**Background**

A consumer brand sells small electronic toys through toy shops and online, and has them made under contract. It wants a talking pocket robot that dances on two wheels, for children from six years. The toy listens for a few spoken commands, answers, sings, flashes its eyes and dances on a desk. Volume is 200,000 a year. The maker is a toy factory that moulds plastics and assembles by hand. It has no two-colour moulding machines, and its benches have only screwdrivers, soldering irons and hand presses, heated or plain, so nothing may need adjusting.

**Goals**

- Runs forward at 0.1 m/s or more on a smooth desk, and turns on the spot.
- Dances and sings for half an hour on one fresh cell.
- If left switched on and idle, the cell lasts six months.
- The head turns at least 40° each way by hand. The arms lift sideways, swing and bend by hand, and everything stays where it is put.
- Pushing the toy along by hand doesn't damage it.
- Two body colours that can't wear off.

**Constraints**

- Power: one AAA alkaline cell, 1.5 V (IEC LR03, at most 10.5 mm across and 44.5 mm long).
- With the arms hanging: at most 95 mm high, 75 mm wide and 55 mm deep.
- At most 80 g with the cell.
- Stands on a desk tilted 5° in any direction, and doesn't fall over when it starts or stops.
- A fingertip takes 5 N from any side.
- The cell can't be reached without a tool, and no loose fastener may be left over when it is changed. A cell put in the wrong way round does no harm.
- Indoor use; ASTM F963 and EN 62115 apply.
- Factory price at most 4 US dollars without the cell.

The designer's answer:

**What the desk and the child ask for**

I aim at 65 g; the parts add up to an estimated 72 g, or 0.71 N. Rolling drag of 5%, a 5° slope and a start to 0.12 m/s in 0.5 s need about 0.11 N at the treads. On 12 mm wheels that is 1.4 mN m for both together. The harder loads come from the child: 5 N at a fingertip, and a hand that pushes the toy against its own gears.

**A cell longer than the body**

With its spring the cell needs 48 mm. The gear case fills the body up to 32 mm above the floor, so a cell lying across would sit between the shoulders. Each shoulder and arm takes 15 mm, which makes 78 mm against the 75 allowed. I stand the cell upright instead. It starts 9 mm above the floor and passes through the neck, and its tube ends inside the head at 59 mm. The neck therefore becomes a hollow collar of 19.4 mm bore round a 13.4 mm tube, with seven leads beside it.

The price is a high centre of mass, estimated 36.6 mm up and 6.7 mm behind the wheel axis. A small roller 25 mm behind the wheels carries the rest.

**One motor for two wheels**

Two motors would steer freely. They also need a second motor and four more transistors, and two stalled motors would draw 1.4 A through a 1 A fuse. The price aim decides for one motor and a few small mouldings.

The left wheel is geared directly. On the right, the middle gear rides on a carrier that swings 26° about the cross shaft. With the motor forward it meshes with the wheel's gear, and the toy runs straight. Reversed, it swings to an idler, so the right wheel still runs forward while the left runs back. Both paths have the same ratio, so the toy spins about its middle. A spring washer of 1.5 N gives the drag that throws the carrier, and the ends of a slot stop it. I give up reversing in a straight line and spinning the other way.

**Gearing, torque and slip**

The motor gives 0.13 mN m at 7,000 rpm. Three stages, 8:42 and twice 8:30, make 73.8:1, hence 95 rpm and 0.12 m/s. Two equal stages would need 69-tooth gears; at module 0.4 they measure 27.6 mm, more than the 24 mm wheel.

With 90% per stage the wheels get 0.13 × 73.8 × 0.73 = 7 mN m together, against the 1.4 needed. The tyres carry 73% of the weight and slip at about 0.52 N × 0.8 × 12 mm = 5 mN m, so a blocked toy spins its wheels before the motor stalls.

A hand pressing the toy down can load the teeth much harder. Each output gear is therefore loose on its axle, and a 3.2 N spring washer presses its six dogs into the wheel's hub. I estimate that they ride out at 15 mN m, which limits the tooth force to 15/6 = 2.5 N.

The gears are acetal, except the motor's PA6 pinion, and run greased on steel pins and in plain bores with 0.1 mm of play. Ball bearings would cost more than the loads justify.

**Joints posed by hand**

Rubber rings give the friction at neck, shoulders, elbows and lift joints: about 80, 10, 3 and 3 mN m, to be tested. An arm of 1.5 g with its centre 13.5 mm out needs 0.2 mN m at the shoulder. At the elbow a shoulder screw is drawn tight on the forearm, so bending can't loosen it. The lift joint is a tongue in the knuckle's slot. A plain pivot screw would clamp it, and the screw's torque would set the friction, which is an adjustment. So this pivot is a shoulder screw too: it is drawn tight on the slot's far cheek, with 0.05 mm left under its head, and a ring like the elbow's lies squeezed in a pocket of the tongue. The tongue has under 0.04 mm of side play in its slot, and mouldings can vary by more, so some would bind there. The slot must be made wider before release, and the fit tested.

With 5 N at the fingertip, the ABS sees about 19 MPa at the elbow's hole (5 × 17.4 / 4.6), 20 MPa at the tongue's root, 22 MPa across the tongue's hole and pocket (5 × 26.8 / 6.1) and 22 MPa at the groove in the knuckle's stub (5 × 32 / 7.3). ABS yields near 40 MPa. These sums leave out notches: the groove's corners are sharp, and a usual factor of 2 there would make 44 MPa.

**Shells, colours and tooling**

At 200,000 a year all plastic pieces are injection moulded, mostly with 1.5 mm shell walls and 0.7° of draft. Body and head each split into front and rear. The body's seam runs over the wheel covers and steps back to the shoulders, where closing it traps the arm knuckles.

Paint would wear, and two-colour moulding isn't available. Grey bezel, headband and ear rings are separate pieces, cemented on, and each tyre is a TPE ring stretched into a groove.

The axles, cross shaft and swing pin are cold-headed from wire, which gives collars and shoulders without turning. The axles are hardened and butt in the middle, so that one press stroke seats both wheels, each backing the other.

**Power and leads**

The motor runs straight from the cell through a bridge of four transistors, which spares converter losses. A boost converter makes 3.3 V for the speech chip and keeps working down to 0.35 V at the cell, so a motor start doesn't reset the speech. The crown switch carries only the converter's 3 µA enable signal. Motor, speaker and microphone are bought.

Sixteen thin leads end in seven keyed plugs, with slack to plug them in while the shells are open. A rib in the head meets the ends of a gap in the collar at 45° each way, before the leads are strained.

**A door that closes itself first**

The cell drops out through the underside. The door hooks in at the back, and two snap fingers hold it against the springs until its M1.6 screw is in. The screw can draw back 2.1 mm, more than its 1.9 mm of thread, and stays in the door. Two square staked peg heads stand 0.6 mm above the plus contact and 4.1 mm apart. The cell's nub, at most 3.8 mm wide, reaches between them. A reversed cell's minus contact may be raised and as narrow as 4.3 mm; heads 4.7 mm apart would let it touch, but these, as drawn, keep it off. To slip past them it would have to lie 1.6 mm off centre, and even a 9.5 mm cell can move only about 0.9 mm in its 11 mm bay.

**Assembly and service**

1. Motor, contacts and roller go into one chassis half, and the other closes it.
2. The gears are loaded from both sides, greased and covered, and the wheels pressed on.
3. Microphone and main board go into the body front and are plugged in. Drive unit and knuckles follow, then the rear shell and the arms.
4. The head closes round the collar. Ear rings and caps follow, then the cell and its door.

The head opens with four screws, but only after the cemented ears are prised off. The body has four screws too, but the closed head holds its collar together, so the head must come off first. I accept that for a toy at this price.

**Check against the brief**

- Size: met; about 86 mm high with the switch lever at its upper end, 65 wide, 48 deep, against 95, 75 and 55.
- Mass: met by estimate, 72 g against 80, but over my own 65.
- Speed: met on a fresh cell, 0.12 m/s at the motor's rated load against 0.1; it falls as the cell runs down, and whether 0.1 lasts the half hour must be worked out. Turning on the spot: one way only, and the carrier's throw is to be tested.
- Half an hour of play: to be tested; it takes 0.5 A × 0.5 h = 0.25 Ah.
- Six months idle: to be tested; 1,000 mAh / 0.2 mA is nearly 7 months.
- Head and arms: range met, 45° each way for the head against 40; holding friction to be tested.
- Fingertip load: not shown; 22 MPa against 40 holds only without notches. The stub's groove needs rounded corners, and the peak stresses there and at the arm's holes must then be worked out.
- Pushing by hand: to be tested; it rests on the clutch's slip torque.
- Colours: met, moulded in.
- 5° tilt: met by estimate for tipping; it tips forward first, at atan(6.7/36.6) = 10°. Whether the gears' friction keeps it from rolling is to be tested.
- Starting and stopping: to be tested. I estimate that a dead stop topples it from 0.16 m/s. That is above the 0.12 at rated load, but on a level desk the lightly loaded motor may come close to 0.16, which leaves no margin. The chip therefore runs the motor up and down over 0.5 s.
- Cell access and captive fastener: met by design. Reversed cell: not shown yet; 4.1 mm between the peg heads against a minus contact of at least 4.3 leaves 0.2 mm for the spread of staked heads, which need a tolerance. Whether the nub of a loosely fitting cell always slides in between them is to be tested; it has 0.15 mm to spare each side, and a 9.5 mm cell can lie further off, so the heads need a lead-in first.
- ASTM F963 and EN 62115: to be tested.
- Hand assembly: met except at the lift joints, with screws, presses, solder, heat-staked pegs, plugs and cement. Nothing needs adjusting except, as drawn, a lift joint that binds: the joints' screws are driven home, and rubber rings set the friction. Whether the lift joints' tongues run free in their slots, so that the rings alone set it, is to be tested once the slots are wider.
- Price: not costed; it must be added up against 4 US dollars before release. One motor, plain bores and timed moves without sensors serve it.

Two more weak spots remain. With all play taken up the gears' contact ratio is only about 1.1, so worn bores will be heard. And without sensors, the distance danced changes with the cell's voltage.

design.py (build123d, millimetres) builds the pieces and their assembly, and ends with product, the parts list, where each made piece names the folder of its shop programs. Its other words: bodies: what moves as one, the first standing still; joins: how the copies of a body hold; joints: a tree, each at 0 in the pose drawn; holds_by: the pair that keeps a setting, or hand, or load; stops: copies that meet at the end of a range; couples: gears, screws, belts and cables; rolls: how it runs on the floor; cables: drawn only; order: each copy with the way it comes from, and how far; show: about six seconds of the product at work; along: threaded on before the wire is fixed; in_place: wound, tied or threaded where it sits; yearly: how many are made in a year; spec: the ratings, loads, sizes and flows of such a product; drives: what moves each axis. Part 1 of 3:

FILE: design.py
"""RC-01 pocket robot: a talking toy that dances on two wheels, with one motor and one AAA cell."""

import math
from bisect import bisect
from functools import cache
from itertools import accumulate

from build123d import *


SUB = Mode.SUBTRACT
FRONT, REAR = -1, 1  # along y
LEFT, RIGHT = 1, -1  # along x, as the robot sees it


def tan(degrees):
    return math.tan(math.radians(degrees))


def polar(centre, length, degrees):
    return centre[0] + length * math.cos(math.radians(degrees)), centre[1] + length * math.sin(math.radians(degrees))


# ---------------------------------------------------------------- skeleton and pose
wheel_r, wheel_y = 12, -1.2
neck_y, neck_z = 7, 46.3  # the neck's axis, and the face that the head turns on
head_z = 62
shoulder_x, shoulder_z = 24.1, 40  # the lift pin
upper_length = 9.4
roller_y, roller_r, roller_width = 24, 3, 2
head_turn = 20
neck_range = 45  # each way
lift_range, elbow_range = (-23, 80), 90
arm_pose = {LEFT: (87, 26, 75), RIGHT: (84, -23, 20)}  # swing forward, lift, elbow

# ---------------------------------------------------------------- moulding and screws
wall, rib = 1.5, 1.0
draft, shut_off, window_draft = 0.7, 2, 3
lip_height, lead_in = 0.7, 0.3
gate_r, gate_pocket_d, gate_sunk = 3.4, 1.6, 0.35  # pin gates of the acetal pieces
screw_d, pilot_d, clear_d, boss_d, well_d, well_wall, seat = 1.7, 1.35, 1.9, 3.5, 3.5, 1, 1.3
small_d, small_pilot, small_clear, small_well = 1.4, 1.1, 1.5, 2.9  # the arms' screws

# ---------------------------------------------------------------- body
# z, half width, y of the front, y of the back, y of the widest line, fullness in front and behind
torso_rows = [(7.5, 18, -10.5, 25.2, 2, 3.4, 3.3), (9.5, 20.4, -13.3, 27.6, 2, 3.4, 3.3), (12, 21.7, -15, 28.9, 2, 3.4, 3.3), (18, 22.3, -15.8, 29.2, 2, 3.3, 3),
              (25, 22.5, -15.4, 27.8, 2, 3.2, 3), (31, 22.3, -14.2, 26, 4.5, 3.2, 2.9), (37, 21.2, -12.2, 24.3, 7, 3.1, 2.6), (42, 19.5, -10.1, 23.2, 7, 2.8, 2.4),
              (48, 16.6, -7.6, 22, 7, 2.2, 2.2)]
fender_x, fender_wall = 18.6, 1.15
fender_rows = [(11, 6.9, -15.1, 12.9, 2, 2.8, 2.8), (15, 7, -15.2, 12.9, 2, 2.8, 2.8), (19, 6.8, -14.2, 12.5, 2, 2.6, 2.6), (23, 6.1, -12.1, 11.4, 2, 2.4, 2.5),
               (26, 5.1, -9.2, 9.6, 2, 2.3, 2.4), (28, 4.1, -5.8, 7.5, 2, 2.2, 2.3), (29.3, 3, -2.6, 5.5, 2, 2.2, 2.2)]
seam_low, seam_step = 2, (29, 33.5)  # the seam runs over the fenders, then steps back to the shoulders
belly_z, fender_z = 9, 13.2
arch_x, arch_back = 16.7, wheel_y + 13.2  # the wheel openings
bib_step = 0.55
bib_line = [(0, 26), (8, 26.4), (15, 27.7), (18.2, 30), (19.7, 34), (18.8, 40), (15.3, 47)]
chest_slots = [(44.3, 9.2), (41.6, 6.4), (38.8, 9.2)]  # height, length
slot_width = 1.25
pad_rows = [(15, 10.6, 5.5), (18.8, 9.4, 6.8), (21.4, 6.2, 5.8)]  # shoulder pad: x, half depth, half height
collar_r, collar_bore, collar_flange, collar_top, neck_play = 11.5, 9.7, 13.3, 51, 0.15
ring_cord, ring_gland, ring_groove = 1, 0.8, (1.1, 1.4)  # friction rings, the radial room that they are squeezed into, and their groove's root and mouth
neck_ring_bore, shoulder_ring_bore, seam_flare = 21.5, 4, 0.35
neck_stop = (7, 1.3)  # the head's stop rib
body_screws, well_opens = [(11.5, 37.5), (19.5, 27.3)], 10.5  # x, z; the lower wells run out of the sides from this y
mic_z, mic_y, mic_d, mic_length, sleeve_d = 41, -7.6, 6, 2.7, 7.8
board_size, board_t, board_y, board_z, board_corner = (30, 18), 0.8, -9.9, 22.6, 3
board_pegs, board_hole, board_screw = (12, 6), 1.5, (0.4, 1.9)  # on the board

# ---------------------------------------------------------------- leads and plugs
lead_d, plug_pitch, plug_mated = 0.6, 1.25, 5.7  # 30 AWG leads; plugs and upright sockets to the sizes of the 1.25 mm PicoBlade
socket_height, socket_depth, socket_sides = 4.2, 2.5, (-1.15, 2.05)  # its sides from the row of pins
main_sockets = {"motor": (2, -5.1, 6.5), "neck": (6, 2.7, 6.5), "cell": (3, -4.5, 1.9), "microphone": (2, 5.1, 1.9)}  # ways, and x and y on the board's back
eye_sockets = {"switch": (3, -8.6, 4.4), "neck": (6, 0, 4.4), "speaker": (2, 8, 4.4)}

# ---------------------------------------------------------------- head (about its centre)
head_r, head_half_height, head_wall = 23.5, 21.5, 1.5
head_floor, head_lip = 1.5, (-7.4, -1)  # the lip runs between these heights
visor_line = [(0, 13.3), (8, 12.3), (14.3, 9.4), (18.4, 4.9), (19.7, 0), (18.3, -5.6), (14.4, -9.1), (9.3, -9.9), (4.4, -9), (1.6, -7.5), (0, -7)]
bezel_line = [(0, 15.4), (8.3, 14.3), (15.4, 11), (19.9, 5.7), (21.3, 0), (19.8, -6.5), (15.5, -10.8), (9.3, -12.1), (4.4, -11.9), (0, -11.7)]
bezel_proud, bezel_sunk, visor_proud, visor_flange = 0.5, 0.65, 0.3, 0.6
visor_half, visor_wall = 19.9, 1.3
face_wall, face_apex = 1.8, 15  # the wall behind the bezel; the y of the point that the face's edges lean toward
eye_x, eye_z, eye_r, eye_line, eye_gap = 9.9, 1.3, 5.75, 1.5, 1.3
mask_t, baffle_r, eye_board_y = 1.15, 6.4, -10.4
mask_screws, lug_t = [(4.8, 16.4, -7.5), (0, -10.2, -14.8)], 1.8  # x, z, y of the lug's face
head_screws = [(12, 13.8), (16.5, -10.5)]  # x, z
ear_at, ear_tilt, ear_r, ear_flare, ear_skirt, ear_cap_r, ear_sunk = (21.8, 9.8), 19, 7.5, 28, 9.3, 4.5, 1.2
band_width, band_t, band_end, band_tab = 5, 1.1, 43, (6, 24)  # ends in degrees from the crown
switch_angle, switch_top, switch_size, switch_travel, lever, lever_height = -16, 19.1, (8.6, 3.8, 3.5), 2, 1.5, 5
speaker_d, speaker_t, speaker_y, speaker_z = 20, 3.5, 17.4, 1
sound_holes, sound_hole_d = [(0, 1), (3.2, 6), (6.4, 12)], 1.3  # radius, count
strap_x, strap_z, strap_d = 2, 15, 2.2

# ---------------------------------------------------------------- arms (x outward from the lift pin, hanging down)
knuckle_r, knuckle_root, slot_floor, tongue_t = 4.7, -3.3, -2.2, 3
stub_r, stub_end, stub_play, flange_r, flange_t = 2.8, -5.4, 0.1, 3.7, 1.1
stub_groove = (knuckle_root + stub_end) / 2
lift_seat, lift_step = 2.7, 1.8  # the lift screw's head, and the step in the far cheek that its shoulder is drawn tight on
elbow_r, cheek, upper_out = 2.8, (0.5, 3.5), 5
elbow_boss, barrel_end, button = (4.6, 0.6), 6.4, (1.9, 7.6)  # the raised rim round the screw: diameter, height; the button: radius, x of its top
elbow_seat, elbow_cord, elbow_gap, step_d, step_thread = 1.2, 0.6, 0.45, 1.8, 2.5  # the shoulder screw's seat, the friction ring and its room
step_end = cheek[1] + elbow_gap
fore_centre, fore_top, fore_end = -8.2, -elbow_r - 0.05, -13.6
fore_rows = [(1.9, 4.6, 6), (3.6, 4.9, 6.3), (5.4, 4.5, 5.9), (6.9, 3.5, 4.8), (7.8, 2.2, 3.3)]  # x, half width, half length
fore_pad = (8.6, 3.4, 1.5, 2)  # the ribbed pad: x of its top, a rib's length and width, pitch
finger_root, finger_curl, finger_pitch, finger_r, finger_lengths = (4.4, -12.6), 16, 2.3, 1.25, (4.2, 5, 4.2)
fore_cover_size, fore_cover_t = (3.5, 4.3), 1.1

# ---------------------------------------------------------------- wheels (x from the robot's middle)
tyre_x, tyre_width, tyre_corner, rim_r, groove_r = 17.6, 3.3, 1.4, 10.5, 9.6
tyre_stretch, sleeve_squeeze = 0.25, 0.15  # on the radius
hub_dome, cap_r, cap_x, cap_step = 23.4, 7, 22.2, 0.3
axle_d, axle_x, axle_length = 2, 0.05, 22  # the half axles butt in the middle, so that each backs the other when the wheels are pressed on
axle_collar, axle_collar_x = (3.4, 0.6), 12.2
clutch_d, clutch_fitted, dog_count, dog_height, dog_top = 8, 0.7, 6, 0.3, 0.2  # slip clutch: its spring washer, and its dogs with flanks at 45 degrees
knurl_bite = 0.01  # on the plain wire's radius; the knurls stand 0.04 further out and aren't drawn

# ---------------------------------------------------------------- drive, (y, z) and x from the middle
module, first_module = 0.4, 0.3  # the first fills the lobes under the belly; the second is the motor's stage
pinion_teeth, wheel_teeth, first_teeth = 8, 30, 42
tooth_shift, tooth_thinning, pinion_depths, wheel_depths = 0.4, 0.1, (1.3, 0.92), (0.72, 1.5)  # in modules; depths above and below the pitch circle
stage, first_stage = wheel_teeth / pinion_teeth, first_teeth / pinion_teeth
centres, first_centres = module * (pinion_teeth + wheel_teeth) / 2, first_module * (pinion_teeth + first_teeth) / 2
idler_centres = 11.8
train_slope, train_kink, motor_angle = 24, 10, -46  # at this kink the swing gear leaves one wheel before it meets the other
span = 2 * centres * math.cos(math.radians(train_kink))
axle_at = (wheel_y, wheel_r)
shaft_at = polar(axle_at, span, train_slope)
carrier_angle = 180 + train_slope - train_kink
carrier_throw = 2 * math.degrees(math.asin(idler_centres / 2 / span)) - 2 * train_kink
second_at = polar(shaft_at, centres, carrier_angle)
thrown_at = polar(shaft_at, centres, carrier_angle - carrier_throw)
idler_at = polar(shaft_at, span, carrier_angle - carrier_throw - train_kink)
motor_at = polar(shaft_at, first_centres, motor_angle)
gear_width, pinion_length, gear_room = 1.3, 2.1, 6.7
first_x, second_x, output_x, output_width = 8.9, 10.5, 12.4, 2.1
pin_d, pin_x, pin_length, running = 1.2, 7.75, 8, 0.1  # all shafts and gears run greased in plain bores; the teeth keep a contact ratio over 1 with all this play taken up
shaft_d, shaft_end_d, shaft_shoulder = 1.5, 1, first_x + gear_width
shaft_end = shaft_shoulder + pinion_length
journal_d, journal_end = 5, 16.5
swing_head, swing_tail_d, slot_play = (1.9, 1.2), 0.9, 0.2  # the play is on each side of the head
washer_d, washer_t, carrier_width = 5, 0.4, 3.4
carrier_t = second_x - washer_t - first_x
motor_d, motor_flats, motor_length, motor_nose, motor_shaft, motor_tag_hole = 10, 8, 15, 4.2, (1, 3.6), 5.5
motor_pinion_floor = 0.9

# ---------------------------------------------------------------- chassis
plate_x, case_wall, room_wall = (7.6, 8.7), 1.2, 1.15
cover_x, cover_seat, lobe_x, lobe_r, lobe_bevel = (14.8, 16.1), 15.1, 16.4, 8.2, (7.4, 9.6)
cover_pad_x = cover_seat - 1.2
swing_pin_length = cover_x[0] - 0.1 - first_x
keel_z, keel_corner, case_front = 6.3, 2.5, wheel_y - lobe_r
case_back = motor_at[0] + motor_at[1] - keel_z
cover_screws, cover_peg, cover_peg_d = [(10.5, 9.65), (9.5, 27.2)], (-6.5, 17.8), 1.2
case_screws, case_dowels = [(5.5, 60.5), (16, 29.6)], [(-1.7, 15.6), (18, 21.2)]
bearing_d, bearing_x, plug_floor = 4.2, 4.7, 14.7  # the axles' bearings, and the floor of the pocket for the plugs
tongue_x, tongue_thick, tongue_tips = 8.5, 1.2, {FRONT: -11.8, REAR: 26}
wing_t, wing_x, wing_heights = 1.1, 13.8, (8, 5.4)  # the wings that the upper body screws clamp: heights at root and tip
fork_x, fork_r, roller_pin, roller_play = (1.2, 4), 1.8, (1.5, 6), 0.14
cell_y, cell_z, cell_d, cell_length, bay_r = 5.5, keel_z + 2.7, 10.3, 44.3, 5.5  # IEC LR03 (AAA): 10.5 x 44.5 at most
spring_wire, spring_d, spring_fitted, spring_free = 0.4, 4.2, 3.5, 7  # its end lies within the cell's negative flat (IEC LR03: 4.3 across at least)
contact_t, contact_tab, strip_t, nut_plate_t = 0.5, 3, 0.3, 1.6
door_half, door_y, door_screw_y, door_peg_x, door_peg_d, door_screw_d, door_screw_pitch = 6, (-7.1, 11.8), -4.4, 3.0, 1.3, 1.6, 0.35
door_seat, door_screw_length, door_waist, keeper_t, nut_z = keel_z + 1.3, 5, 1.1, 1, 10.7  # the screw floats 2.1, and its thread is 1.9 long
snap_length, snap_t, snap_height, snap_barb = 8.5, 1.1, 2.4, 0.45  # the door's two fingers
leaf_x, leaf_root, leaf_angle, leaf_free, leaf_bend = (2.4, 4), 2.2, 15, 5, 0.8  # the door contact's two leaves: x of their edges, y of their bend, its angle, preload and radius
nut_plate_size, nut_plate_span, nut_plate_tab = (9, 3.6), 13.2, 2.4
spring_plate_size, spring_plate_ends, tag_x, tag_hole = (8, 6.8), (-8.7, 6.6), -7.2, 0.8
tie_z, tie_width, tie_t = 52.5, 1.8, 0.7
neck_leads = {"cell": (-140,), "neck": (-56, -50, -44, -38, -32, -26)}  # degrees round the cell's tube
contact_z = cell_z + cell_length + spring_fitted
tube_top = contact_z + 2
fork_circles = [((roller_y, roller_r), fork_r), ((motor_at[0] + 3.7, keel_z + 2.6), 1.2), ((motor_at[0] + 0.9, keel_z + 0.2), 0.8)]
case_circles = [((case_front + keel_corner, keel_z + keel_corner), keel_corner), (motor_at, motor_at[1] - keel_z), (shaft_at, 8.4), (cover_screws[1], 3.5), ((wheel_y, idler_at[1]), lobe_r)]
room_circles = [(case_circles[0][0], keel_corner - 0.2), (cover_screws[0], 3.15), (motor_at, 4.2), (shaft_at, 8.1), (cover_screws[1], 3.15), (case_circles[-1][0], 7.95)]


# ================================================================ forms that several pieces share
def post(start, end, r, far_r=None):
    """A round post or pin from start to end; it tapers to far_r."""
    way = Vector(end) - Vector(start)
    plane = Plane(start, z_dir=way)
    return Solid.make_cylinder(r, way.length, plane) if far_r is None else Solid.make_cone(r, far_r, way.length, plane)


def boss(tip, root, d):
    """A boss or cored well, d across at its tip and wider by the draft at its root."""
    return post(tip, root, d / 2, d / 2 + math.dist(tip, root) * tan(draft))


def pilot(mouth, floor, d=pilot_d):
    """A cored hole for a tapping screw, d across at half its depth."""
    taper = math.dist(mouth, floor) * tan(draft) / 2
    return post(mouth, floor, d / 2 + taper, d / 2 - taper)


def block(xs, ys, zs):
    return Solid.make_box(max(xs) - min(xs), max(ys) - min(ys), max(zs) - min(zs), Plane((min(xs), min(ys), min(zs))))


def spun(points, axis=Axis.Z, seam=0):
    """An outline of (x, z) turned about the z or x axis."""
    return Solid.revolve(Face(Wire.make_polygon([(x, 0, z) for x, z in points])), 360, axis).rotate(axis, seam)


def bore(mouth, floor, d, chamfer=lead_in):
    """A plain bore with a lead-in at its mouth."""
    way = Vector(floor) - Vector(mouth)
    return Plane(mouth, z_dir=way).location * spun([(0, 0), (d / 2 + chamfer, 0), (d / 2, chamfer), (d / 2, way.length), (0, way.length)])


def flared_bore(r, z0, z1):
    """A bore that two shells close round a friction ring. It opens out toward their seam, y = 0, so that their edges ride over the ring."""
    corners = [polar((0, 0), *corner) for end in (0, 180) for corner in ((r - 0.1, end - 40 / math.sqrt(r)), (r + seam_flare, end), (r - 0.1, end + 40 / math.sqrt(r)))]
    return post((0, 0, z0), (0, 0, z1), r).rotate(Axis.Z, 45) + Solid.extrude(Face(Wire.make_polygon([(x, y, z0) for x, y in corners])), (0, 0, z1 - z0))


def ring_seat(at, r, play):
    """A friction ring's groove in a journal of radius r, as (radius, place along the axis)."""
    root = r + play - ring_gland
    return [(r, at - ring_groove[1] / 2), (root, at - ring_groove[0] / 2), (root, at + ring_groove[0] / 2), (r, at + ring_groove[1] / 2)]


def across(points, x0=-40, x1=40):
    """An outline of (y, z) drawn along x."""
    return Solid.extrude(Face(Wire.make_polygon([(x0, y, z) for y, z in points])), (x1 - x0, 0, 0))


def blade(start, end, tip, grow=draft):
    """A rib from its free edge at start to its root at end; tip is its size there along the two other axes, in the order x, y, z."""
    way = Vector(end) - Vector(start)
    plane = Plane(start, x_dir=(0, 1, 0) if abs(way.X) > 1e-6 else (1, 0, 0), z_dir=way)
    more = 2 * way.length * tan(grow)
    return Solid.make_loft([Wire.make_rect(*tip, plane), Wire.make_rect(tip[0] + more, tip[1] + more, plane.offset(way.length))], ruled=True)


def hull(circles, grow=0.0):
    """The face that a band encloses, laid counter-clockwise round the circles."""
    circles = [(c, r + grow) for c, r in circles]
    pairs = list(zip(circles, circles[1:] + circles[:1]))
    normals = [math.degrees(math.atan2(b[1] - a[1], b[0] - a[0]) - math.acos((r - s) / math.dist(a, b))) for (a, r), (b, s) in pairs]
    edges = []
    for k, ((a, r), (b, s)) in enumerate(pairs):
        arrive, leave = normals[k - 1], normals[k]
        edges.append(Edge.make_three_point_arc(polar(a, r, arrive), polar(a, r, arrive + (leave - arrive) % 360 / 2), polar(a, r, leave)))
        edges.append(Edge.make_line(polar(a, r, leave), polar(b, s, leave)))
    return Face(Wire(edges))


def drawn(circles, x0, x1, grow=0.0, shrink=None):
    """The hull of circles in (y, z), drawn from x0 to x1, where it is smaller by shrink or by the draft."""
    shrink = abs(x1 - x0) * tan(draft) if shrink is None else shrink
    return Solid.make_loft([(Plane.YZ.offset(x) * hull(circles, g)).outer_wire() for x, g in ((x0, grow), (x1, grow - shrink))], ruled=True)


def both_sides(points):
    return [(side * x, z) for x, z in points for side in (LEFT, RIGHT)]


def mirrored(line):
    """A closed line from its half, which begins and ends on the middle."""
    return line + [(-x, z) for x, z in line[-2:0:-1]]


# ================================================================ body shells
def even(rows, count=18):
    """Rows at even steps, on curves that pass through the given ones and never overshoot them."""
    steps = [math.dist(a[:3], b[:3]) for a, b in zip(rows, rows[1:])]
    rates = [[(v - u) / h for u, v in zip(a, b)] for a, b, h in zip(rows, rows[1:], steps)]
    slopes = [rates[0], *([2 * p * q / (p + q) if p * q > 0 else 0 for p, q in zip(a, b)] for a, b in zip(rates, rates[1:])), rates[-1]]
    run, out = [0, *accumulate(steps)], []
    for s in (run[-1] * i / (count - 1) for i in range(count)):
        k = min(bisect(run, s), len(steps)) - 1
        t, h = (s - run[k]) / steps[k], steps[k]
        out.append([(1 + 2 * t) * (1 - t) ** 2 * a + t * (1 - t) ** 2 * h * p + t * t * (3 - 2 * t) * b + t * t * (t - 1) * h * q
                    for a, b, p, q in zip(rows[k], rows[k + 1], slopes[k], slopes[k + 1])])
    return out


def half_section(z, half, start, end, power):
    """Half a rounded outline at height z, from y = start to y = end; its sides lean in by 1.5 degrees."""
    depth = end - start
    lean = tan(1.5) * abs(depth)
    turns = [k * math.pi / 400 for k in range(401)]
    rise = [abs(math.sin(t)) ** (2 / power) if 0 < k < 400 else 0 for k, t in enumerate(turns)]
    fine = [Vector((half - lean * r) * math.copysign(abs(math.cos(t)) ** (2 / power), math.cos(t)), start + depth * r, z) for t, r in zip(turns, rise)]
    run = [0, *accumulate((b - a).length for a, b in zip(fine, fine[1:]))]
    spots = [(bisect(run, s := run[-1] * k / 12) - 1, s) for k in range(1, 12)]
    points = [fine[0], *(fine[i] + (fine[i + 1] - fine[i]) * ((s - run[i]) / (run[i + 1] - run[i])) for i, s in spots), fine[-1]]
    ways = [Vector(-lean, way * depth, 0).normalized() * (run[-1] / 12) for way in (1, -1)]
    return Wire([Edge.make_spline(points, ways, parameters=list(range(13)), scale=False), Edge.make_line(points[-1], points[0])])


def half_form(rows, side, inset=0.0, past=1.8):
    """The front or rear half of a form, reaching a little past its widest line; with inset, the room inside it."""
    rows = even([(z, half, back if side == REAR else front, mid, aft if side == REAR else fore) for z, half, front, back, mid, fore, aft in rows])
    near = [(rows[max(k - 1, 0)], rows[min(k + 1, len(rows) - 1)]) for k in range(len(rows))]
    thin = [[inset * min(math.hypot(1, (b[i] - a[i]) / (b[0] - a[0])), 1.6) for i in (1, 2)] for a, b in near]
    return Solid.make_loft([half_section(z, half - dx, mid - side * (past + inset / 4), end - side * dy, power) for (z, half, end, mid, power), (dx, dy) in zip(rows, thin)])


def before_seam(shift=0.0):
    """All that lies in front of the body's seam."""
    return across([(-60, -30), (seam_low + shift, -30), (seam_low + shift, seam_step[0]), (neck_y + shift, seam_step[1]), (neck_y + shift, 90), (-60, 90)], -60, 60)


def belly_height(y, inset=0.0):
    return belly_z + inset + abs(y - seam_low) * tan(shut_off)


def between_decks(side, inset=0.0):
    """What lies above the belly's floor and under the deck round the neck."""
    top = neck_z - 0.05 - inset + collar_r * tan(shut_off)
    under_deck = Pos(0, neck_y) * spun([(0, 0), (40, 0), (40, top - 40 * tan(shut_off)), (4, top - 4 * tan(shut_off)), (0, top - 4 * tan(shut_off))], seam=-90 * side)
    near, far = seam_low - side * 50, seam_low + side * 50
    return under_deck - across([(near, -5), (far, -5), (far, belly_height(far, inset)), (near, 2 * (belly_z + inset) - belly_height(far, inset))], -50, 50)


@cache
def body_form(side, inset=0.0):
    """Torso and fenders of one shell as a solid, or the room inset inside them."""
    with BuildPart() as form:
        add(half_form(torso_rows, side, inset) & between_decks(side, inset))
        if inset:  # the deck's underside slopes toward the seam for draft
            ceiling = [(neck_y + side * y, neck_z - 0.3 - inset - y * tan(draft)) for y in (-12, 30)]
            add(across([*ceiling, *((y, 60) for y, _ in ceiling[::-1])]), mode=SUB)
        with Locations((fender_x, 0, 0), (-fender_x, 0, 0)):
            add(half_form(fender_rows, side, inset * fender_wall / wall, past=1.5) - across([(-30, 0), (30, 0), (30, fender_z - 1.5), (-30, fender_z - 0.5 + 0.9 * inset)]))
    return form.part


def wheel_arches():
    """The openings under the fenders."""
    top = lambda y: fender_z - (y - seam_low) * tan(window_draft)
    inner = lambda y: arch_x + min(y - seam_low, 0) * tan(window_draft)
    ends = [[(inner(y), y, -30), (60, y, -30), (60, y, top(y)), (inner(y), y, top(y))] for y in (-40, seam_low, arch_back)]
    return [Solid.make_loft([Wire.make_polygon([(side * x, y, z) for x, y, z in end]) for end in ends], ruled=True) for side in (LEFT, RIGHT)]


def belly_opening():
    """Where the chassis hangs through the floor."""
    front, back, corner = case_front - 0.15, case_back, motor_at[0] + 4.2
    half = [(arch_x + 1, front), (arch_x + 1, arch_back - 1), (lobe_x + 0.5, arch_back - 1), (lobe_x + 0.1, corner), (plate_x[1] + 0.3, corner), (plate_x[1] + 0.1, back)]
    plan = half + [(-x, y) for x, y in half[::-1]]
    return Solid.extrude(Face(Wire.make_polygon([(x, y, -30) for x, y in plan])), (0, 0, 30 + fender_z))


def tongue_height(side):
    return belly_height(tongue_tips[side], wall) + 0.05


def shoulder_pad(side):
    return Solid.make_loft([Wire([Edge.make_ellipse(deep, high, Plane((side * x, neck_y, shoulder_z), x_dir=(0, 1, 0), z_dir=(1, 0, 0)))]) for x, deep, high in pad_rows], ruled=True)


def at_shoulder(side):
    return Pos(0, neck_y, shoulder_z) * Rot(0, 90 - 90 * side, 0) * Pos(shoulder_x, 0, 0)


def shoulder_seat():
    """Recess for the knuckle, bore for its stub and friction ring, and room for its flange."""
    root, back, slope, r = knuckle_root - 0.05, stub_end + 0.1, tan(shut_off), stub_r + stub_play
    rooms = spun([(-10, 0), (-10, flange_r + 0.5), (back - 1.3 * slope, flange_r + 0.5), (back, r - 0.1), (root, r - 0.1),
                  (root + 1.9 * slope, knuckle_r + 0.2), (2, knuckle_r + 0.2), (2, 0)], Axis.X, 45)
    return rooms + flared_bore(r, back - 1, root + 1).rotate(Axis.Y, 90)


def shoulder_backing(grow=0.0, reach=0.0):
    """The wall behind the knuckles' recesses, where lip and rebate stop, and the pad that their flanges bear on."""
    steps = ((knuckle_root - 1.1, knuckle_r + 1.2), (stub_end + 0.15, flange_r + 0.6))
    return [block((side * (shoulder_x + x - reach), side * 30), (-20, 30), (shoulder_z - half - grow, shoulder_z + half + grow)) for side in (LEFT, RIGHT) for x, half in steps]


flange_z = neck_z + head_floor + neck_play


def neck_collar(side):
    """The head's floor runs on the ring in its groove, and under its flange, which is ramped to lead the floor in."""
    low = neck_z - 1.1
    return Pos(0, neck_y) * spun([(collar_bore - 1, low), (collar_r, low), *ring_seat(neck_z + head_floor / 2, collar_r, neck_play), (collar_r, flange_z), (collar_flange, flange_z + lead_in),
                                  (collar_flange, flange_z + 1.2), (collar_r, flange_z + 1.3), (collar_r, collar_top - 0.1), (collar_bore, collar_top), (collar_bore - 1, collar_top)], seam=-90 * side)


def seam_at(z):
    return seam_low if z < seam_step[0] else neck_y


def chest_slot_cuts():
    with BuildPart() as cuts:
        with BuildSketch(Plane.XZ.offset(-mic_y - 0.1)):
            for z, length in chest_slots:
                with Locations((0, z)):
                    SlotOverall(length, slot_width)
        extrude(amount=12, taper=-draft)
    return cuts.part


def make_body_front():
    line = [Vector(x, -30, z) for x, z in [(-x, z) for x, z in bib_line[:0:-1]] + bib_line]
    bib_field = Solid.extrude(Face(Wire([Edge.make_spline(line), Edge.make_line(line[-1], line[0])])), (0, 33, 0))
    tips = [(x, seam_at(z) - wing_t * (z > seam_step[1]), z) for x, z in both_sides(body_screws)]  # the upper bosses leave room for the chassis' wings
    board_face, screw_x, screw_z = board_y - board_t, board_screw[0], board_z + board_screw[1]
    with BuildPart() as room:
        add(body_form(FRONT, wall))
        add(shoulder_backing(), mode=SUB)
        for x, y, z in tips:  # screw bosses
            add(boss((x, y, z), (x, -18, z), boss_d), mode=SUB)
        add(boss((0, mic_y + 4, mic_z), (0, -18, mic_z), sleeve_d + 1.8), mode=SUB)  # microphone socket
        for x, z in both_sides([(board_pegs[0], board_z + board_pegs[1])]):  # shouldered pegs and a boss for the main board
            add(boss((x, board_face, z), (x, -18, z), 2.8), mode=SUB)
            add(post((x, board_y + 0.1, z), (x, board_y - 2, z), board_hole / 2 - 0.08), mode=SUB)
        add(boss((screw_x, board_face, screw_z), (screw_x, -18, screw_z), 3), mode=SUB)
        shelf_z = tongue_height(FRONT) + tongue_thick + 0.1 + rib / 2  # shelf over the chassis' tongue
        add(blade((0, case_front - 0.5, shelf_z), (0, -18, shelf_z), (2 * tongue_x, rib)), mode=SUB)
    with BuildPart() as shell:
        add(body_form(FRONT))
        add((Pos(0, -bib_step) * half_form(torso_rows, FRONT)) & bib_field & between_decks(FRONT, 0.05))  # the chest stands proud of the belly
        add([shoulder_pad(LEFT), shoulder_pad(RIGHT), neck_collar(FRONT)])
        add(before_seam(), mode=Mode.INTERSECT)
        add(body_form(FRONT, wall / 2) & (before_seam(lip_height) - before_seam() - shoulder_backing(0.1, 4)))  # lip
        add(room.part, mode=SUB)
        add([*wheel_arches(), belly_opening()], mode=SUB)
        add(post((0, neck_y, neck_z - 2.5), (0, neck_y, 60), collar_bore), mode=SUB)
        add([at_shoulder(side) * shoulder_seat() for side in (LEFT, RIGHT)], mode=SUB)
        add(post((0, mic_y, mic_z), (0, mic_y + 6, mic_z), sleeve_d / 2 - sleeve_squeeze - 0.05, sleeve_d / 2 - sleeve_squeeze + 0.08), mode=SUB)
        add(chest_slot_cuts(), mode=SUB)
        add(pilot((screw_x, board_face + 0.1, screw_z), (screw_x, board_face - 3.7, screw_z), small_pilot), mode=SUB)
        for x, z in both_sides(body_screws):
            add(pilot((x, seam_at(z) + 1, z), (x, seam_at(z) - 5.6, z)), mode=SUB)
            add(post((x, seam_at(z), z), (x, seam_at(z) + 2, z), well_d / 2 + well_wall + 0.1), mode=SUB)
    return shell.part


def screw_well(x, y, z):
    """Clearance hole and the deep well for a screw's head, from a seam at y toward the back."""
    return [post((x, y - 1, z), (x, y + seat + 1, z), clear_d / 2), boss((x, y + seat, z), (x, y + 30, z), well_d)]


def well_mouths():
    """The lower wells open to the sides before their outer wall runs thin."""
    x, z = body_screws[1]
    return [blade((side * (x + 3), well_opens, z), (side * (x + 3), 32, z), (6, well_d + 0.1)) for side in (LEFT, RIGHT)]


def collar_gap():
    """A gap in the collar, whose ends stop the head's turn."""
    apex = (0, neck_y - (neck_stop[0] / 2 + 0.02) / math.sin(math.radians(neck_range)))
    with BuildPart() as gap:
        with BuildSketch(Plane.XY.offset(flange_z + 1.35)):
            Polygon(apex, polar(apex, 24, 90 - neck_range), polar(apex, 24, 90 + neck_range), align=None)
        extrude(amount=4)
    return gap.part


def make_body_rear():
    with BuildPart() as room:
        add(body_form(REAR, wall))
        add(body_form(REAR, wall / 2 - 0.08) & before_seam(lip_height + 0.15))  # rebate for the lip
        add(shoulder_backing(), mode=SUB)
        for x, z in both_sides(body_screws):
            add(boss((x, seam_at(z) - 1, z), (x, 32, z), well_d + 2 * well_wall), mode=SUB)
        shelf_z = tongue_height(REAR) + tongue_thick + 0.1 + rib / 2  # shelf over the chassis' tongue
        add(blade((0, case_back + 0.3, shelf_z), (0, 32, shelf_z), (2 * tongue_x, rib)), mode=SUB)
    with BuildPart() as shell:
        add(body_form(REAR))
        add([shoulder_pad(LEFT), shoulder_pad(RIGHT), neck_collar(REAR)])
        add(before_seam(), mode=SUB)
        add(room.part, mode=SUB)
        add([*wheel_arches(), belly_opening()], mode=SUB)
        add(post((0, neck_y, neck_z - 2.5), (0, neck_y, 60), collar_bore), mode=SUB)
        add([at_shoulder(side) * shoulder_seat() for side in (LEFT, RIGHT)], mode=SUB)
        for x, z in both_sides(body_screws):
            add(screw_well(x, seam_at(z), z), mode=SUB)
        add(well_mouths(), mode=SUB)
        add(collar_gap(), mode=SUB)
    return shell.part


# ================================================================ head
def ball(grow=0.0, seam=90):
    """The head's flattened ball, grown or shrunk."""
    arc = Edge.make_ellipse(head_r + grow, head_half_height + grow, Plane.XZ, -90, 90)
    return Solid.revolve(Face(Wire([arc, Edge.make_line(arc @ 1, arc @ 0)])), 360, Axis.Z).rotate(Axis.Z, seam)


def face_outline(line, grow, y):
    points = [Vector(x, y, z) for x, z in mirrored(line)]
    normals = [(b - a).cross(Vector(0, 1, 0)).normalized() for a, b in zip(points[-1:] + points, points[1:] + points[:1])]
    return Wire([Edge.make_spline([p + n * grow for p, n in zip(points, normals)], periodic=True)])


def face_field(line, grow=0.0):
    """An outline on the face, grown by so much and drawn with draft from the front into the head."""
    return Solid.make_loft([face_outline(line, grow + (y + face_apex) * tan(draft), y) for y in (-30, -3)], ruled=True)


def face_cone(line, grow=0.0, height=0.0):
    """An outline on the ball, at a height above its skin, and the cone that leans in from it."""
    outline = face_outline(line, grow, 0)
    spots = [outline @ (k / 64) for k in range(64)]
    depths = [face_apex + (head_r + height) * math.sqrt(1 - (p.X / (head_r + height)) ** 2 - (p.Z / (head_half_height + height)) ** 2) for p in spots]
    rims = [[p * ((face_apex - y) / depth) + Vector(0, y, 0) for p, depth in zip(spots, depths)] for y in (-30, -3)]
    return Solid.make_loft([Wire([Edge.make_spline(rim, periodic=True, parameters=list(range(65)))]) for rim in rims], ruled=True)


def visor_rim(grow=0.0):
    return face_cone(visor_line, visor_flange + grow, -bezel_sunk)


def at_ear(side):
    return Rot(0, 0, 90 - 90 * side) * Pos(ear_at[0], 0, ear_at[1]) * Rot(0, 90 - ear_tilt, 0)


def ear_flat(lift=0.0, seam=45):
    """What is taken off the ball to seat an ear's ring and cap."""
    return spun([(0, 3), (0, lift - ear_sunk + 0.15), (1, lift - ear_sunk + 0.15), (ear_cap_r - 0.1, lift - ear_sunk), (ear_r + 3, lift - ear_sunk - 0.25), (ear_r + 3, 3)], seam=seam)


at_switch = Rot(0, switch_angle, 0) * Pos(0, 0, switch_top)
floor_z = neck_z - head_z


def over_floor(inset=0.0):
    """All above the head's underside, or above its floor."""
    rise = (-1 if inset else 1) * tan(shut_off)
    return spun([(0, floor_z + inset), (collar_r - 1, floor_z + inset - abs(rise) * (not inset)), (30, floor_z + inset + (30 - collar_r) * abs(rise)), (30, 30), (0, 30)], seam=45)


@cache
def head_form(side):
    """The ball with its flat underside and the seats for the ears."""
    with BuildPart() as form:
        add(ball(seam=-90 * side) & over_floor())
        for ear in (LEFT, RIGHT):
            add(at_ear(ear) * ear_flat(seam=-90 * side * ear), mode=SUB)
    return form.part


def head_room(side, inset=head_wall):
    return ball(-inset, seam=-90 * side) & over_floor(head_floor * inset / head_wall)


def ear_backing(side, grow=0.0):
    """The wall behind the ears' flats."""
    return [at_ear(ear) * ear_flat(-1.15 - grow, seam=-90 * side * ear) for ear in (LEFT, RIGHT)]


def band_arc(inner, outer, width, ends):
    """A strip over the crown, between two heights above the ball."""
    with BuildPart() as strip:
        with BuildSketch(Plane.XZ):
            Ellipse(head_r + outer, head_half_height + outer)
            Ellipse(head_r + inner, head_half_height + inner, mode=SUB)
            Polygon((0, 0), polar((0, 0), 40, 90 - ends[1]), polar((0, 0), 40, 90 - ends[0]), align=None, mode=Mode.INTERSECT)
        extrude(amount=width / 2, both=True)
    return strip.part


def head_seam_cuts():
    """What both halves leave free along their seam: the neck's bore, and room for the switch and the headband's tab."""
    length, width, height = switch_size
    pocket = block((-length / 2 - 0.1, length / 2 + 0.1), (-width / 2 - 0.05, width / 2 + 0.05), (-height - 0.05, 0.05))
    pins = block((-length / 2 + 0.9, length / 2 - 0.9), (-1.1, 1.1), (-height - 3, -1))
    way = block((-(lever + switch_travel) / 2 - 0.45, (lever + switch_travel) / 2 + 0.45), (-lever / 2 - 0.3, lever / 2 + 0.3), (-1, 5))
    return [flared_bore(collar_r + neck_play, floor_z - 1, floor_z + 2), *(at_switch * cut for cut in (pocket, pins, way)),
            band_arc(-3, 1, rib + 0.2, (band_tab[0] - 0.4, band_tab[1] + 0.4))]


def switch_ribs(side, grow=0.0):
    """Two end walls with ledges that hold the switch under the crown."""
    length, width, height = switch_size
    return [at_switch * blade((end * (length + 0.2) / 2, 0, -height / 2), (end * (length + 0.2) / 2, side * 18, -height / 2), (2 * rib + grow, height + 2 + grow)) for end in (-1, 1)]


def make_head_front():
    with BuildPart() as room:
        add(head_room(FRONT) - ear_backing(FRONT))
        add(face_cone(bezel_line, 0.6) - ball(-face_wall), mode=SUB)
        for x, z in both_sides(head_screws):
            add(boss((x, 0, z), (x, -16, z), boss_d), mode=SUB)
        for x, z, y in mask_screws:
            add(boss((x, y, z), (x, -24, z), boss_d), mode=SUB)
        add(switch_ribs(FRONT), mode=SUB)
    with BuildPart() as shell:
        add(head_form(FRONT))
        split(bisect_by=Plane.XZ, keep=Keep.TOP)
        add(head_room(FRONT, head_wall / 2) & block((-30, 30), (0, lip_height), head_lip))  # lip
        add(room.part, mode=SUB)
        add(face_cone(bezel_line, 0.05) - ball(-bezel_sunk), mode=SUB)  # rebate for the bezel
        add(visor_rim(0.06) - ball(-face_wall - 0.05), mode=SUB)  # window
        add(head_seam_cuts(), mode=SUB)
        for x, z in both_sides(head_screws):
            add(pilot((x, 1, z), (x, -5.4, z)), mode=SUB)
        for x, z, y in mask_screws:
            add(pilot((x, y + 1, z), (x, y - 4.7, z)), mode=SUB)
    return shell.part


def head_back_holes():
    """Sound holes and the two holes for a carrying strap."""
    spots = [(*polar((0, speaker_z), r, 360 * k / count + 90), sound_hole_d) for r, count in sound_holes for k in range(count)]
    return [post((x, 12.5 if d == strap_d else 19, z), (x, 26, z), d / 2) for x, z, d in spots + [(side * strap_x, strap_z, strap_d) for side in (LEFT, RIGHT)]]


def make_head_rear():
    stop_z = flange_z - head_z + 1.6 + neck_stop[1] / 2
    with BuildPart() as room:
        add(head_room(REAR))
        add(head_room(REAR, head_wall / 2 - 0.08) & block((-30, 30), (-1, lip_height + 0.15), (head_lip[0] - 0.2, head_lip[1] + 0.2)))  # rebate for the lip
        add(ear_backing(REAR), mode=SUB)
        for x, z in both_sides(head_screws):
            add(boss((x, -1, z), (x, 20, z), well_d + 2 * well_wall), mode=SUB)
        add(switch_ribs(REAR), mode=SUB)
        ring = boss((0, speaker_y - 2.2, speaker_z), (0, 24, speaker_z), speaker_d + 2 * rib + 0.2)  # speaker seat
        ring -= post((0, speaker_y, speaker_z), (0, speaker_y - 3, speaker_z), speaker_d / 2 + 0.05, speaker_d / 2 + 0.12)
        add(ring - boss((0, 25, speaker_z), (0, speaker_y - 1, speaker_z), speaker_d - 2), mode=SUB)
        add(blade((0, collar_bore - 0.6, stop_z), (0, 20, stop_z), neck_stop), mode=SUB)  # stop rib
    with BuildPart() as shell:
        add(head_form(REAR))
        split(bisect_by=Plane.XZ, keep=Keep.BOTTOM)
        add(room.part, mode=SUB)
        add(head_seam_cuts(), mode=SUB)
        add(head_back_holes(), mode=SUB)
        for x, z in both_sides(head_screws):
            add(screw_well(x, 0, z), mode=SUB)
    return shell.part


def make_bezel():
    with BuildPart() as bezel:
        add(ball(bezel_proud))
        add(face_cone(bezel_line), mode=Mode.INTERSECT)
        add(ball(0.03 - bezel_sunk), mode=SUB)
        add(face_field(visor_line), mode=SUB)
    return bezel.part


def make_visor():
    with BuildPart() as visor:
        add(ball(visor_proud) & face_field(visor_line, -0.06))
        add(ball(-bezel_sunk))  # flange behind the bezel
        add(visor_rim(), mode=Mode.INTERSECT)
        add(ball(-face_wall), mode=SUB)
        add(ball(visor_proud - visor_wall) & face_field(visor_line, -visor_wall), mode=SUB)  # cored out to an even wall
        add(block((-visor_half, visor_half), (-30, 0), (-30, 30)), mode=Mode.INTERSECT)  # flats for the gate
    return visor.part


def eye_arcs(grow=0.0):
    """Four arcs for each eye, drawn along y."""
    with BuildPart() as arcs:
        with BuildSketch(Plane.XZ.offset(8)):
            with Locations((eye_x, eye_z), (-eye_x, eye_z)):
                Circle(eye_r + grow)
                Circle(eye_r - eye_line - grow, mode=SUB)
                Rectangle(3 * eye_r, eye_gap - 2 * grow, mode=SUB)
                Rectangle(eye_gap - 2 * grow, 3 * eye_r, mode=SUB)
        extrude(amount=18)
    return arcs.part


def eye_chamber(r, y, taper):
    """The round-ended room behind both eyes, from y forward."""
    with BuildPart() as chamber:
        with BuildSketch(Plane.XZ.offset(-y)):
            with Locations((0, eye_z)):
                SlotCenterToCenter(2 * eye_x, 2 * r)
        extrude(amount=14, taper=taper)
    return chamber.part


def lug_window(x, z, y):
    """What stays open in front of a lug of the eye mask, for the head's boss."""
    return blade((x, y, z), (x, -24, z), (boss_d + 0.3, boss_d + 0.3), grow=window_draft)


def make_eye_mask():
    inner = -face_wall - mask_t
    with BuildPart() as ribs:
        add(eye_chamber(baffle_r + rib, eye_board_y, -draft))
        add(eye_chamber(baffle_r, eye_board_y + 0.1, draft), mode=SUB)
        add(boss((0, eye_board_y, eye_z), (0, -25, eye_z), boss_d))
    with BuildPart() as mask:
        add(face_cone(bezel_line))
        add(ball(inner), mode=SUB)
        add(ribs.part)
        for x, z, y in mask_screws:  # cranked lugs
            leg_z = z - math.copysign(boss_d / 2 + 0.15 + rib / 2, z)
            add(blade((x, y + lug_t, leg_z), (x, -24, leg_z), (boss_d, rib + 0.1), grow=window_draft))
            add(post((x, y, z), (x, y + lug_t, z), boss_d / 2 + 0.1))
            add(block((x - boss_d / 2 - 0.1, x + boss_d / 2 + 0.1), (y, y + lug_t), (leg_z, z)))
            add(post((x, y - 1, z), (x, y + lug_t + 1, z), clear_d / 2), mode=SUB)
            add(lug_window(x, z, y), mode=SUB)
        add(ball(-face_wall - 0.06), mode=Mode.INTERSECT)
        for x, z in both_sides(head_screws):
            add(boss((x, 0, z), (x, -18, z), boss_d + 0.3), mode=SUB)
        add(switch_ribs(FRONT, 0.4), mode=SUB)
        add(eye_arcs(), mode=SUB)
        add(pilot((0, eye_board_y + 1, eye_z), (0, eye_board_y - 6, eye_z)), mode=SUB)
    return mask.part


def make_eye_diffuser():
    inner = -face_wall - mask_t - 0.05
    with BuildPart() as diffuser:
        add(ball(inner) & eye_chamber(baffle_r - 0.2, eye_board_y, 0))
        add(eye_arcs(-0.06) & ball(-face_wall - 0.12))
        add(ball(inner - rib), mode=SUB)
        add(boss((0, eye_board_y, eye_z), (0, -24, eye_z), boss_d + 2.2) & ball(inner - 0.5))  # sleeve that the eye board presses on
        add(boss((0, eye_board_y + 1, eye_z), (0, -24, eye_z), boss_d + 0.2), mode=SUB)
    return diffuser.part


def lever_slot():
    x, half = (head_half_height + 0.7) * math.sin(math.radians(switch_angle)), (lever + switch_travel) / 2 + 0.65
    return block((x - half, x + half), (-lever / 2 - 0.3, lever / 2 + 0.3), (18, 40))


def make_headband():
    with BuildPart() as band:
        add(band_arc(0.08, band_t, band_width, (-band_end, band_end)))  # room for the cement
        add(band_arc(-head_wall - 0.5, 0.5, rib, band_tab))  # tab and foot that the head's seam traps
        add(band_arc(-head_wall - 1.25, -head_wall - 0.15, band_width - 1.6, band_tab))
        add(lever_slot(), mode=SUB)
    return band.part


def make_ear_ring():
    depth = 5.5
    with BuildPart() as ring:
        with BuildSketch(Plane.XZ) as section:
            Polygon((ear_cap_r + 0.1, -depth), (ear_skirt + 0.1, -depth), (ear_skirt, (ear_r - ear_skirt) / tan(ear_flare)), (ear_r, 0), (ear_cap_r + 0.5, 0), (ear_cap_r + 0.1, -0.3), align=None)
            fillet(section.vertices().group_by(Axis.Y)[-1].sort_by(Axis.X)[-1], 0.7)
        revolve(axis=Axis.Z)
        add((at_ear(LEFT).inverse() * ball(0.04)) - ear_flat(0.04), mode=SUB)
        add(block((-12, -8.3), (-band_width / 2 - 0.1, band_width / 2 + 0.1), (-depth, 0)), mode=SUB)  # notch for the headband's end
    return ring.part


def make_ear_cap():
    with BuildPart() as cap:
        with BuildSketch(Plane.XZ):
            with BuildLine():
                Polyline((0, 0.8), (0, -2), (ear_cap_r, -2), (ear_cap_r, -0.1))
                TangentArc((0, 0.8), (ear_cap_r, -0.1), tangent=(1, 0))
            make_face()
        revolve(axis=Axis.Z)
        add(ear_flat(0.04), mode=Mode.INTERSECT)
    return cap.part


# ================================================================ arms
def make_shoulder():
    slope = tan(shut_off)
    with BuildPart() as knuckle:
        with BuildSketch(Plane.XZ):
            with BuildLine():
                Polyline((knuckle_r, 0), (stub_end - flange_t - 0.1, 0), (stub_end - flange_t, flange_r), (stub_end - 0.9 * slope, flange_r), (stub_end, stub_r),
                         *((x, r) for r, x in ring_seat(stub_groove, stub_r, stub_play)), (knuckle_root, stub_r), (knuckle_root + 1.9 * slope, knuckle_r), (0, knuckle_r))
                RadiusArc((0, knuckle_r), (knuckle_r, 0), knuckle_r)
            make_face()
        revolve(axis=Axis.X)
        add(shoulder_slot(), mode=SUB)
        add(post((0, -6, 0), (0, 0.05 - lift_seat, 0), small_well / 2), mode=SUB)  # the screw's head stays clear, so that it can't clamp the slot
        add(post((0, -6, 0), (0, lift_step, 0), step_d / 2 + 0.07), mode=SUB)
        add(post((0, 0, 0), (0, 6, 0), small_pilot / 2), mode=SUB)
    return knuckle.part


def shoulder_slot(reach=8):
    return blade((slot_floor, 0, 0), (reach, 0, 0), (tongue_t - 0.04, 14), grow=0.55)


def at_elbow(x):
    return x, 0, -upper_length


def elbow_bores():
    """The screw's well and hole, from the inner side."""
    return post(at_elbow(-9), at_elbow(elbow_seat), small_well / 2) + post(at_elbow(0), at_elbow(cheek[1] + 0.1), step_d / 2 + 0.07)


def make_upper_arm(side=LEFT):
    tongue_r, hub_r = knuckle_r - 0.1, -slot_floor - 0.1
    stop = math.degrees(math.acos((slot_floor + 0.03) / tongue_r))  # where the tongue's corners meet the slot's floor
    low, high = polar((0, 0), tongue_r, -stop - lift_range[0]), polar((0, 0), tongue_r, stop - lift_range[1])
    top, under = -knuckle_r - 0.5, -upper_length + elbow_r + 0.1
    with BuildPart() as arm:
        with BuildSketch(Plane.XZ):  # tongue
            with BuildLine():
                ThreePointArc(low, (tongue_r, 0), high)
                Polyline(high, polar((0, 0), hub_r - 0.1, 180 - lift_range[1]), polar((0, 0), hub_r - 0.1, 180 - lift_range[0]), low)
            make_face()
            Circle(hub_r)
            Polygon((cheek[0] + 0.2, -3), (cheek[0] + 0.2, top - 0.5), (upper_out - 0.5, top - 0.5), (upper_out - 1.4, -2.6), align=None)
            Circle(step_d / 2 + 0.07, mode=SUB)
        extrude(amount=tongue_t / 2 - 0.02, both=True)
        with BuildSketch(Plane.XZ):  # arm and elbow cheek
            Polygon((cheek[0], top), (cheek[0], -upper_length - 3), (cheek[1], -upper_length - 3), (cheek[1], under), (upper_out + 1, under), (upper_out - 0.2, -3.4), (upper_out - 1.2, -3.2), (2, -4.6), align=None)
        limb = extrude(amount=elbow_r, both=True, mode=Mode.PRIVATE)
        outer = limb.faces().filter_by(lambda f: f.normal_at().X > 0.8 and f.center().X > upper_out)
        limb = limb.fillet(0.9, (outer + [limb.faces().sort_by(Axis.X)[0]]).edges().filter_by(Plane.XZ))
        with BuildSketch(Plane.YZ) as side_view:  # round in front for the bend, square behind to stop it straight
            with Locations((0, -upper_length - elbow_r)):
                Rectangle(2 * elbow_r, upper_length + elbow_r, align=(Align.CENTER, Align.MIN))
            fillet(side_view.vertices().group_by(Axis.Y)[0].sort_by(Axis.X)[0], elbow_r)
        add(limb & extrude(amount=8, mode=Mode.PRIVATE))
        add(post(at_elbow(cheek[0] - elbow_boss[1]), at_elbow(cheek[0] + 0.4), elbow_boss[0] / 2 - 0.3, elbow_boss[0] / 2 + 0.1))  # rim round the screw's head
        add(elbow_bores(), mode=SUB)
        add(post((0, tongue_t / 2 - elbow_gap, 0), (0, tongue_t / 2 + 1, 0), step_d / 2 + elbow_cord + 0.15), mode=SUB)  # pocket for the lift joint's friction ring
        if side == RIGHT:
            mirror(about=Plane.XZ, mode=Mode.REPLACE)
    return arm.part


def make_upper_arm_left():
    return make_upper_arm(LEFT)


def make_upper_arm_right():
    return make_upper_arm(RIGHT)


def cushion(x, half_width, half_length, power=2.7):
    """A rounded, barrel-shaped outline across the forearm."""
    bend = lambda v: math.copysign(abs(v) ** (2 / power), v)
    turns = [(k + 0.5) * math.pi / 8 for k in range(16)]
    return Wire([Edge.make_spline([Vector(x, half_width * bend(math.sin(t)), fore_centre + half_length * bend(math.cos(t))) for t in turns], periodic=True)])

def make_forearm():
    inner, pad_x = fore_rows[0][0], fore_pad[0]
    width, length = fore_cover_size
    with BuildPart() as finger:
        with BuildSketch(Plane.XZ):
            with BuildLine():
                Polyline((0, 0), (0, 7), (finger_r, 7), (finger_r + 0.05, 2.9), (finger_r - 0.12, 2.3), (finger_r - 0.05, finger_r - 0.05))
                RadiusArc((finger_r - 0.05, finger_r - 0.05), (0, 0), finger_r - 0.05)
            make_face()
        revolve(axis=Axis.Z)
    with BuildPart() as arm:
        add(Solid.make_loft([cushion(*row) for row in fore_rows]))
        add(Solid.make_loft([Wire.make_polygon([(x, y, z) for y, z in ((-8, fore_top - d), (8, fore_top - d), (8, fore_end + d), (-8, fore_end + d))]) for x, d in ((0, 0), (fore_rows[1][0], 0), (10, 0.2))], ruled=True), mode=Mode.INTERSECT)
        for k, reach in enumerate(finger_lengths):
            digit = Pos(0, 0, -reach) * (finger.part & block((-2, 2), (-2, 2), (-1, reach)))
            add(Pos(finger_root[0], (k - 1) * finger_pitch, finger_root[1]) * Rot(0, finger_curl, 0) * digit)
        with BuildSketch(Plane.YZ.offset(cheek[1] + 0.03)):  # elbow barrel
            Circle(elbow_r - 0.1)
            Rectangle(2 * elbow_r - 0.8, 3.8, align=(Align.CENTER, Align.MAX))
        extrude(amount=barrel_end - cheek[1], taper=draft)
        with BuildSketch(Plane.XZ) as section:  # its button
            with Locations((barrel_end, 0)):
                Rectangle(button[1] - barrel_end, button[0], align=Align.MIN)
            fillet(section.vertices().group_by(Axis.X)[-1].sort_by(Axis.Y)[-1], 0.8)
        revolve(axis=Axis.X)
        with BuildSketch(Plane.YZ.offset(pad_x)):  # ribbed pad
            with Locations((0, fore_centre)):
                with GridLocations(1, fore_pad[3], 1, 3):
                    RectangleRounded(fore_pad[1], fore_pad[2], 0.4)
        extrude(amount=-1.8, taper=-4)
        add(Solid.extrude(Face(cushion(inner - 1, width + 0.1, length + 0.1)), (1 + fore_cover_t, 0, 0)), mode=SUB)  # rebate for the cover
        hollow = Solid.make_loft([cushion(inner, width - 0.4, length - 0.4), cushion(5.2, width - 0.6, length - 0.6), cushion(6.3, width - 1.3, length - 1.3)], ruled=True)
        add(hollow - boss((inner + 2.3, 0, fore_centre), (8, 0, fore_centre), 3), mode=SUB)
        add(post((inner, 0, fore_centre), (pad_x - 0.9, 0, fore_centre), small_pilot / 2), mode=SUB)
        add(post((0, 0, 0), (step_end, 0, 0), step_d / 2 + elbow_cord + 0.15), mode=SUB)  # seat for the friction ring
        add(post((0, 0, 0), (step_end + step_thread + 0.3, 0, 0), small_pilot / 2), mode=SUB)
    return arm.part


def make_forearm_cover():
    inner = fore_rows[0][0]
    at = lambda x: (inner + x, 0, fore_centre)
    with BuildPart() as cover:
        extrude(Face(cushion(inner, *fore_cover_size)), amount=fore_cover_t, dir=(1, 0, 0))
        add(post(at(0.5), at(2.3), small_well / 2 + rib))
        add(post(at(-1), at(1.2), small_well / 2), mode=SUB)
        add(post(at(0), at(3), small_clear / 2), mode=SUB)
    return cover.part


# ================================================================ wheels (axis along z, which is x from the robot's middle)
def clutch_dogs(z, reach, play=0.0):
    """Radial ribs on the output gear's journal, and their grooves in the wheel's hub. They ride out at about 15 mN m."""
    top, foot = dog_top / 2 + play, dog_top / 2 + play + dog_height + 0.1
    dog = across([(-foot, z - 0.1), (foot, z - 0.1), (top, z + dog_height + play), (-top, z + dog_height + play)], axle_d / 2 - 0.02, reach)
    return [dog.rotate(Axis.Z, 360 * k / dog_count) for k in range(dog_count)]


def make_wheel():
    outer, hollow_r = tyre_x + tyre_width, groove_r - 1.1
    with BuildPart() as wheel:
        with BuildSketch(Plane.XZ):
            with BuildLine():
                Polyline((cap_r, cap_x + cap_step), (cap_r + 0.15, cap_x))
                RadiusArc((cap_r + 0.15, cap_x), (rim_r, outer + 0.2), 12)
                Polyline((rim_r, outer + 0.2), (rim_r, outer - 0.6), (groove_r, outer - 0.65), (groove_r, tyre_x + 0.85), (rim_r, tyre_x + 0.8), (rim_r, tyre_x - 0.1),
                         (hollow_r + 0.1, tyre_x - 0.1), (hollow_r, outer - 0.5), (cap_r - 0.6, cap_x - 1), (journal_d / 2 + 0.1, hub_dome - 1.4), (journal_d / 2, journal_end), (0, journal_end), (0, hub_dome))
                TangentArc((0, hub_dome), (cap_r, cap_x + cap_step), tangent=(1, 0))
            make_face()
        revolve(axis=Axis.Z)
        add(bore((0, 0, journal_end), (0, 0, axle_x + axle_length), axle_d - 2 * knurl_bite, 0.4), mode=SUB)  # pressed home on the bore's floor
        add(clutch_dogs(journal_end, journal_d, 0.03), mode=SUB)
    return wheel.part


def make_tyre():
    with BuildPart() as tyre:
        with BuildSketch(Plane.XZ) as section:
            with Locations((rim_r, tyre_x)):
                Rectangle(wheel_r - rim_r, tyre_width, align=Align.MIN)
            fillet(section.vertices().group_by(Axis.X)[-1], tyre_corner)
            with Locations((groove_r - tyre_stretch, tyre_x + 0.85)):  # foot in the wheel's groove
                Rectangle(1.7, tyre_width - 1.5, align=Align.MIN)
        revolve(axis=Axis.Z)
    return tyre.part


def make_tail_roller():
    with BuildPart() as roller:
        Cylinder(roller_r, roller_width)
        fillet(roller.edges().filter_by(GeomType.CIRCLE), 0.85)
        Hole((roller_pin[0] + roller_play) / 2)
        with BuildSketch(Plane.XY.offset(roller_width / 2)):  # groove that sinks the gate's vestige
            Circle(roller_r - 0.9)
            Circle(roller_pin[0] / 2 + 0.4, mode=SUB)
        extrude(amount=-gate_sunk, mode=SUB)
    return roller.part


def rod(d, length):
    with BuildPart() as wire:
        Cylinder(d / 2, length, align=(Align.CENTER, Align.CENTER, Align.MIN))
        chamfer(wire.edges().filter_by(GeomType.CIRCLE), d / 10)
    return wire.part


def axle_profile():
    """(radius, length): a collar carries the clutch's washer."""
    r, collar = axle_d / 2, axle_collar_x - axle_x
    return [(0, 0), (r - 0.4, 0), (r, 0.4), (r, collar), (axle_collar[0] / 2, collar), (axle_collar[0] / 2, collar + axle_collar[1]), (r, collar + axle_collar[1]),
            (r, axle_length - 0.2), (r - 0.2, axle_length), (0, axle_length)]


def cross_shaft_profile():
    """(radius, length): the first gear and the pinion are pressed up to its shoulders."""
    half = [(shaft_d / 2, shaft_shoulder), (shaft_end_d / 2, shaft_shoulder), (shaft_end_d / 2, shaft_end - 0.15), (shaft_end_d / 2 - 0.15, shaft_end), (0, shaft_end)]
    return [(r, -z) for r, z in half[::-1]] + half


def swing_pin_profile():
    """(radius, length): its shoulder stops on the carrier, and so sets the wave washer."""
    tail, head, top = swing_tail_d / 2, swing_head[0] / 2, swing_pin_length + swing_head[1]
    return [(0, 0), (tail - 0.15, 0), (tail, 0.15), (tail, carrier_t), (pin_d / 2, carrier_t), (pin_d / 2, swing_pin_length), (head, swing_pin_length), (head, top - 0.2), (head - 0.2, top), (0, top)]


def headed_part(profile):
    with BuildPart() as part:
        with BuildSketch(Plane.XZ):
            with BuildLine():
                Polyline(*profile, close=True)
            make_face()
        revolve(axis=Axis.Z)
    return part.part


def make_axle():  # knurled in the wheel
    return headed_part(axle_profile())


def make_cross_shaft():  # knurled at both ends
    return headed_part(cross_shaft_profile())


def make_swing_pin():  # knurled in the carrier
    return headed_part(swing_pin_profile())
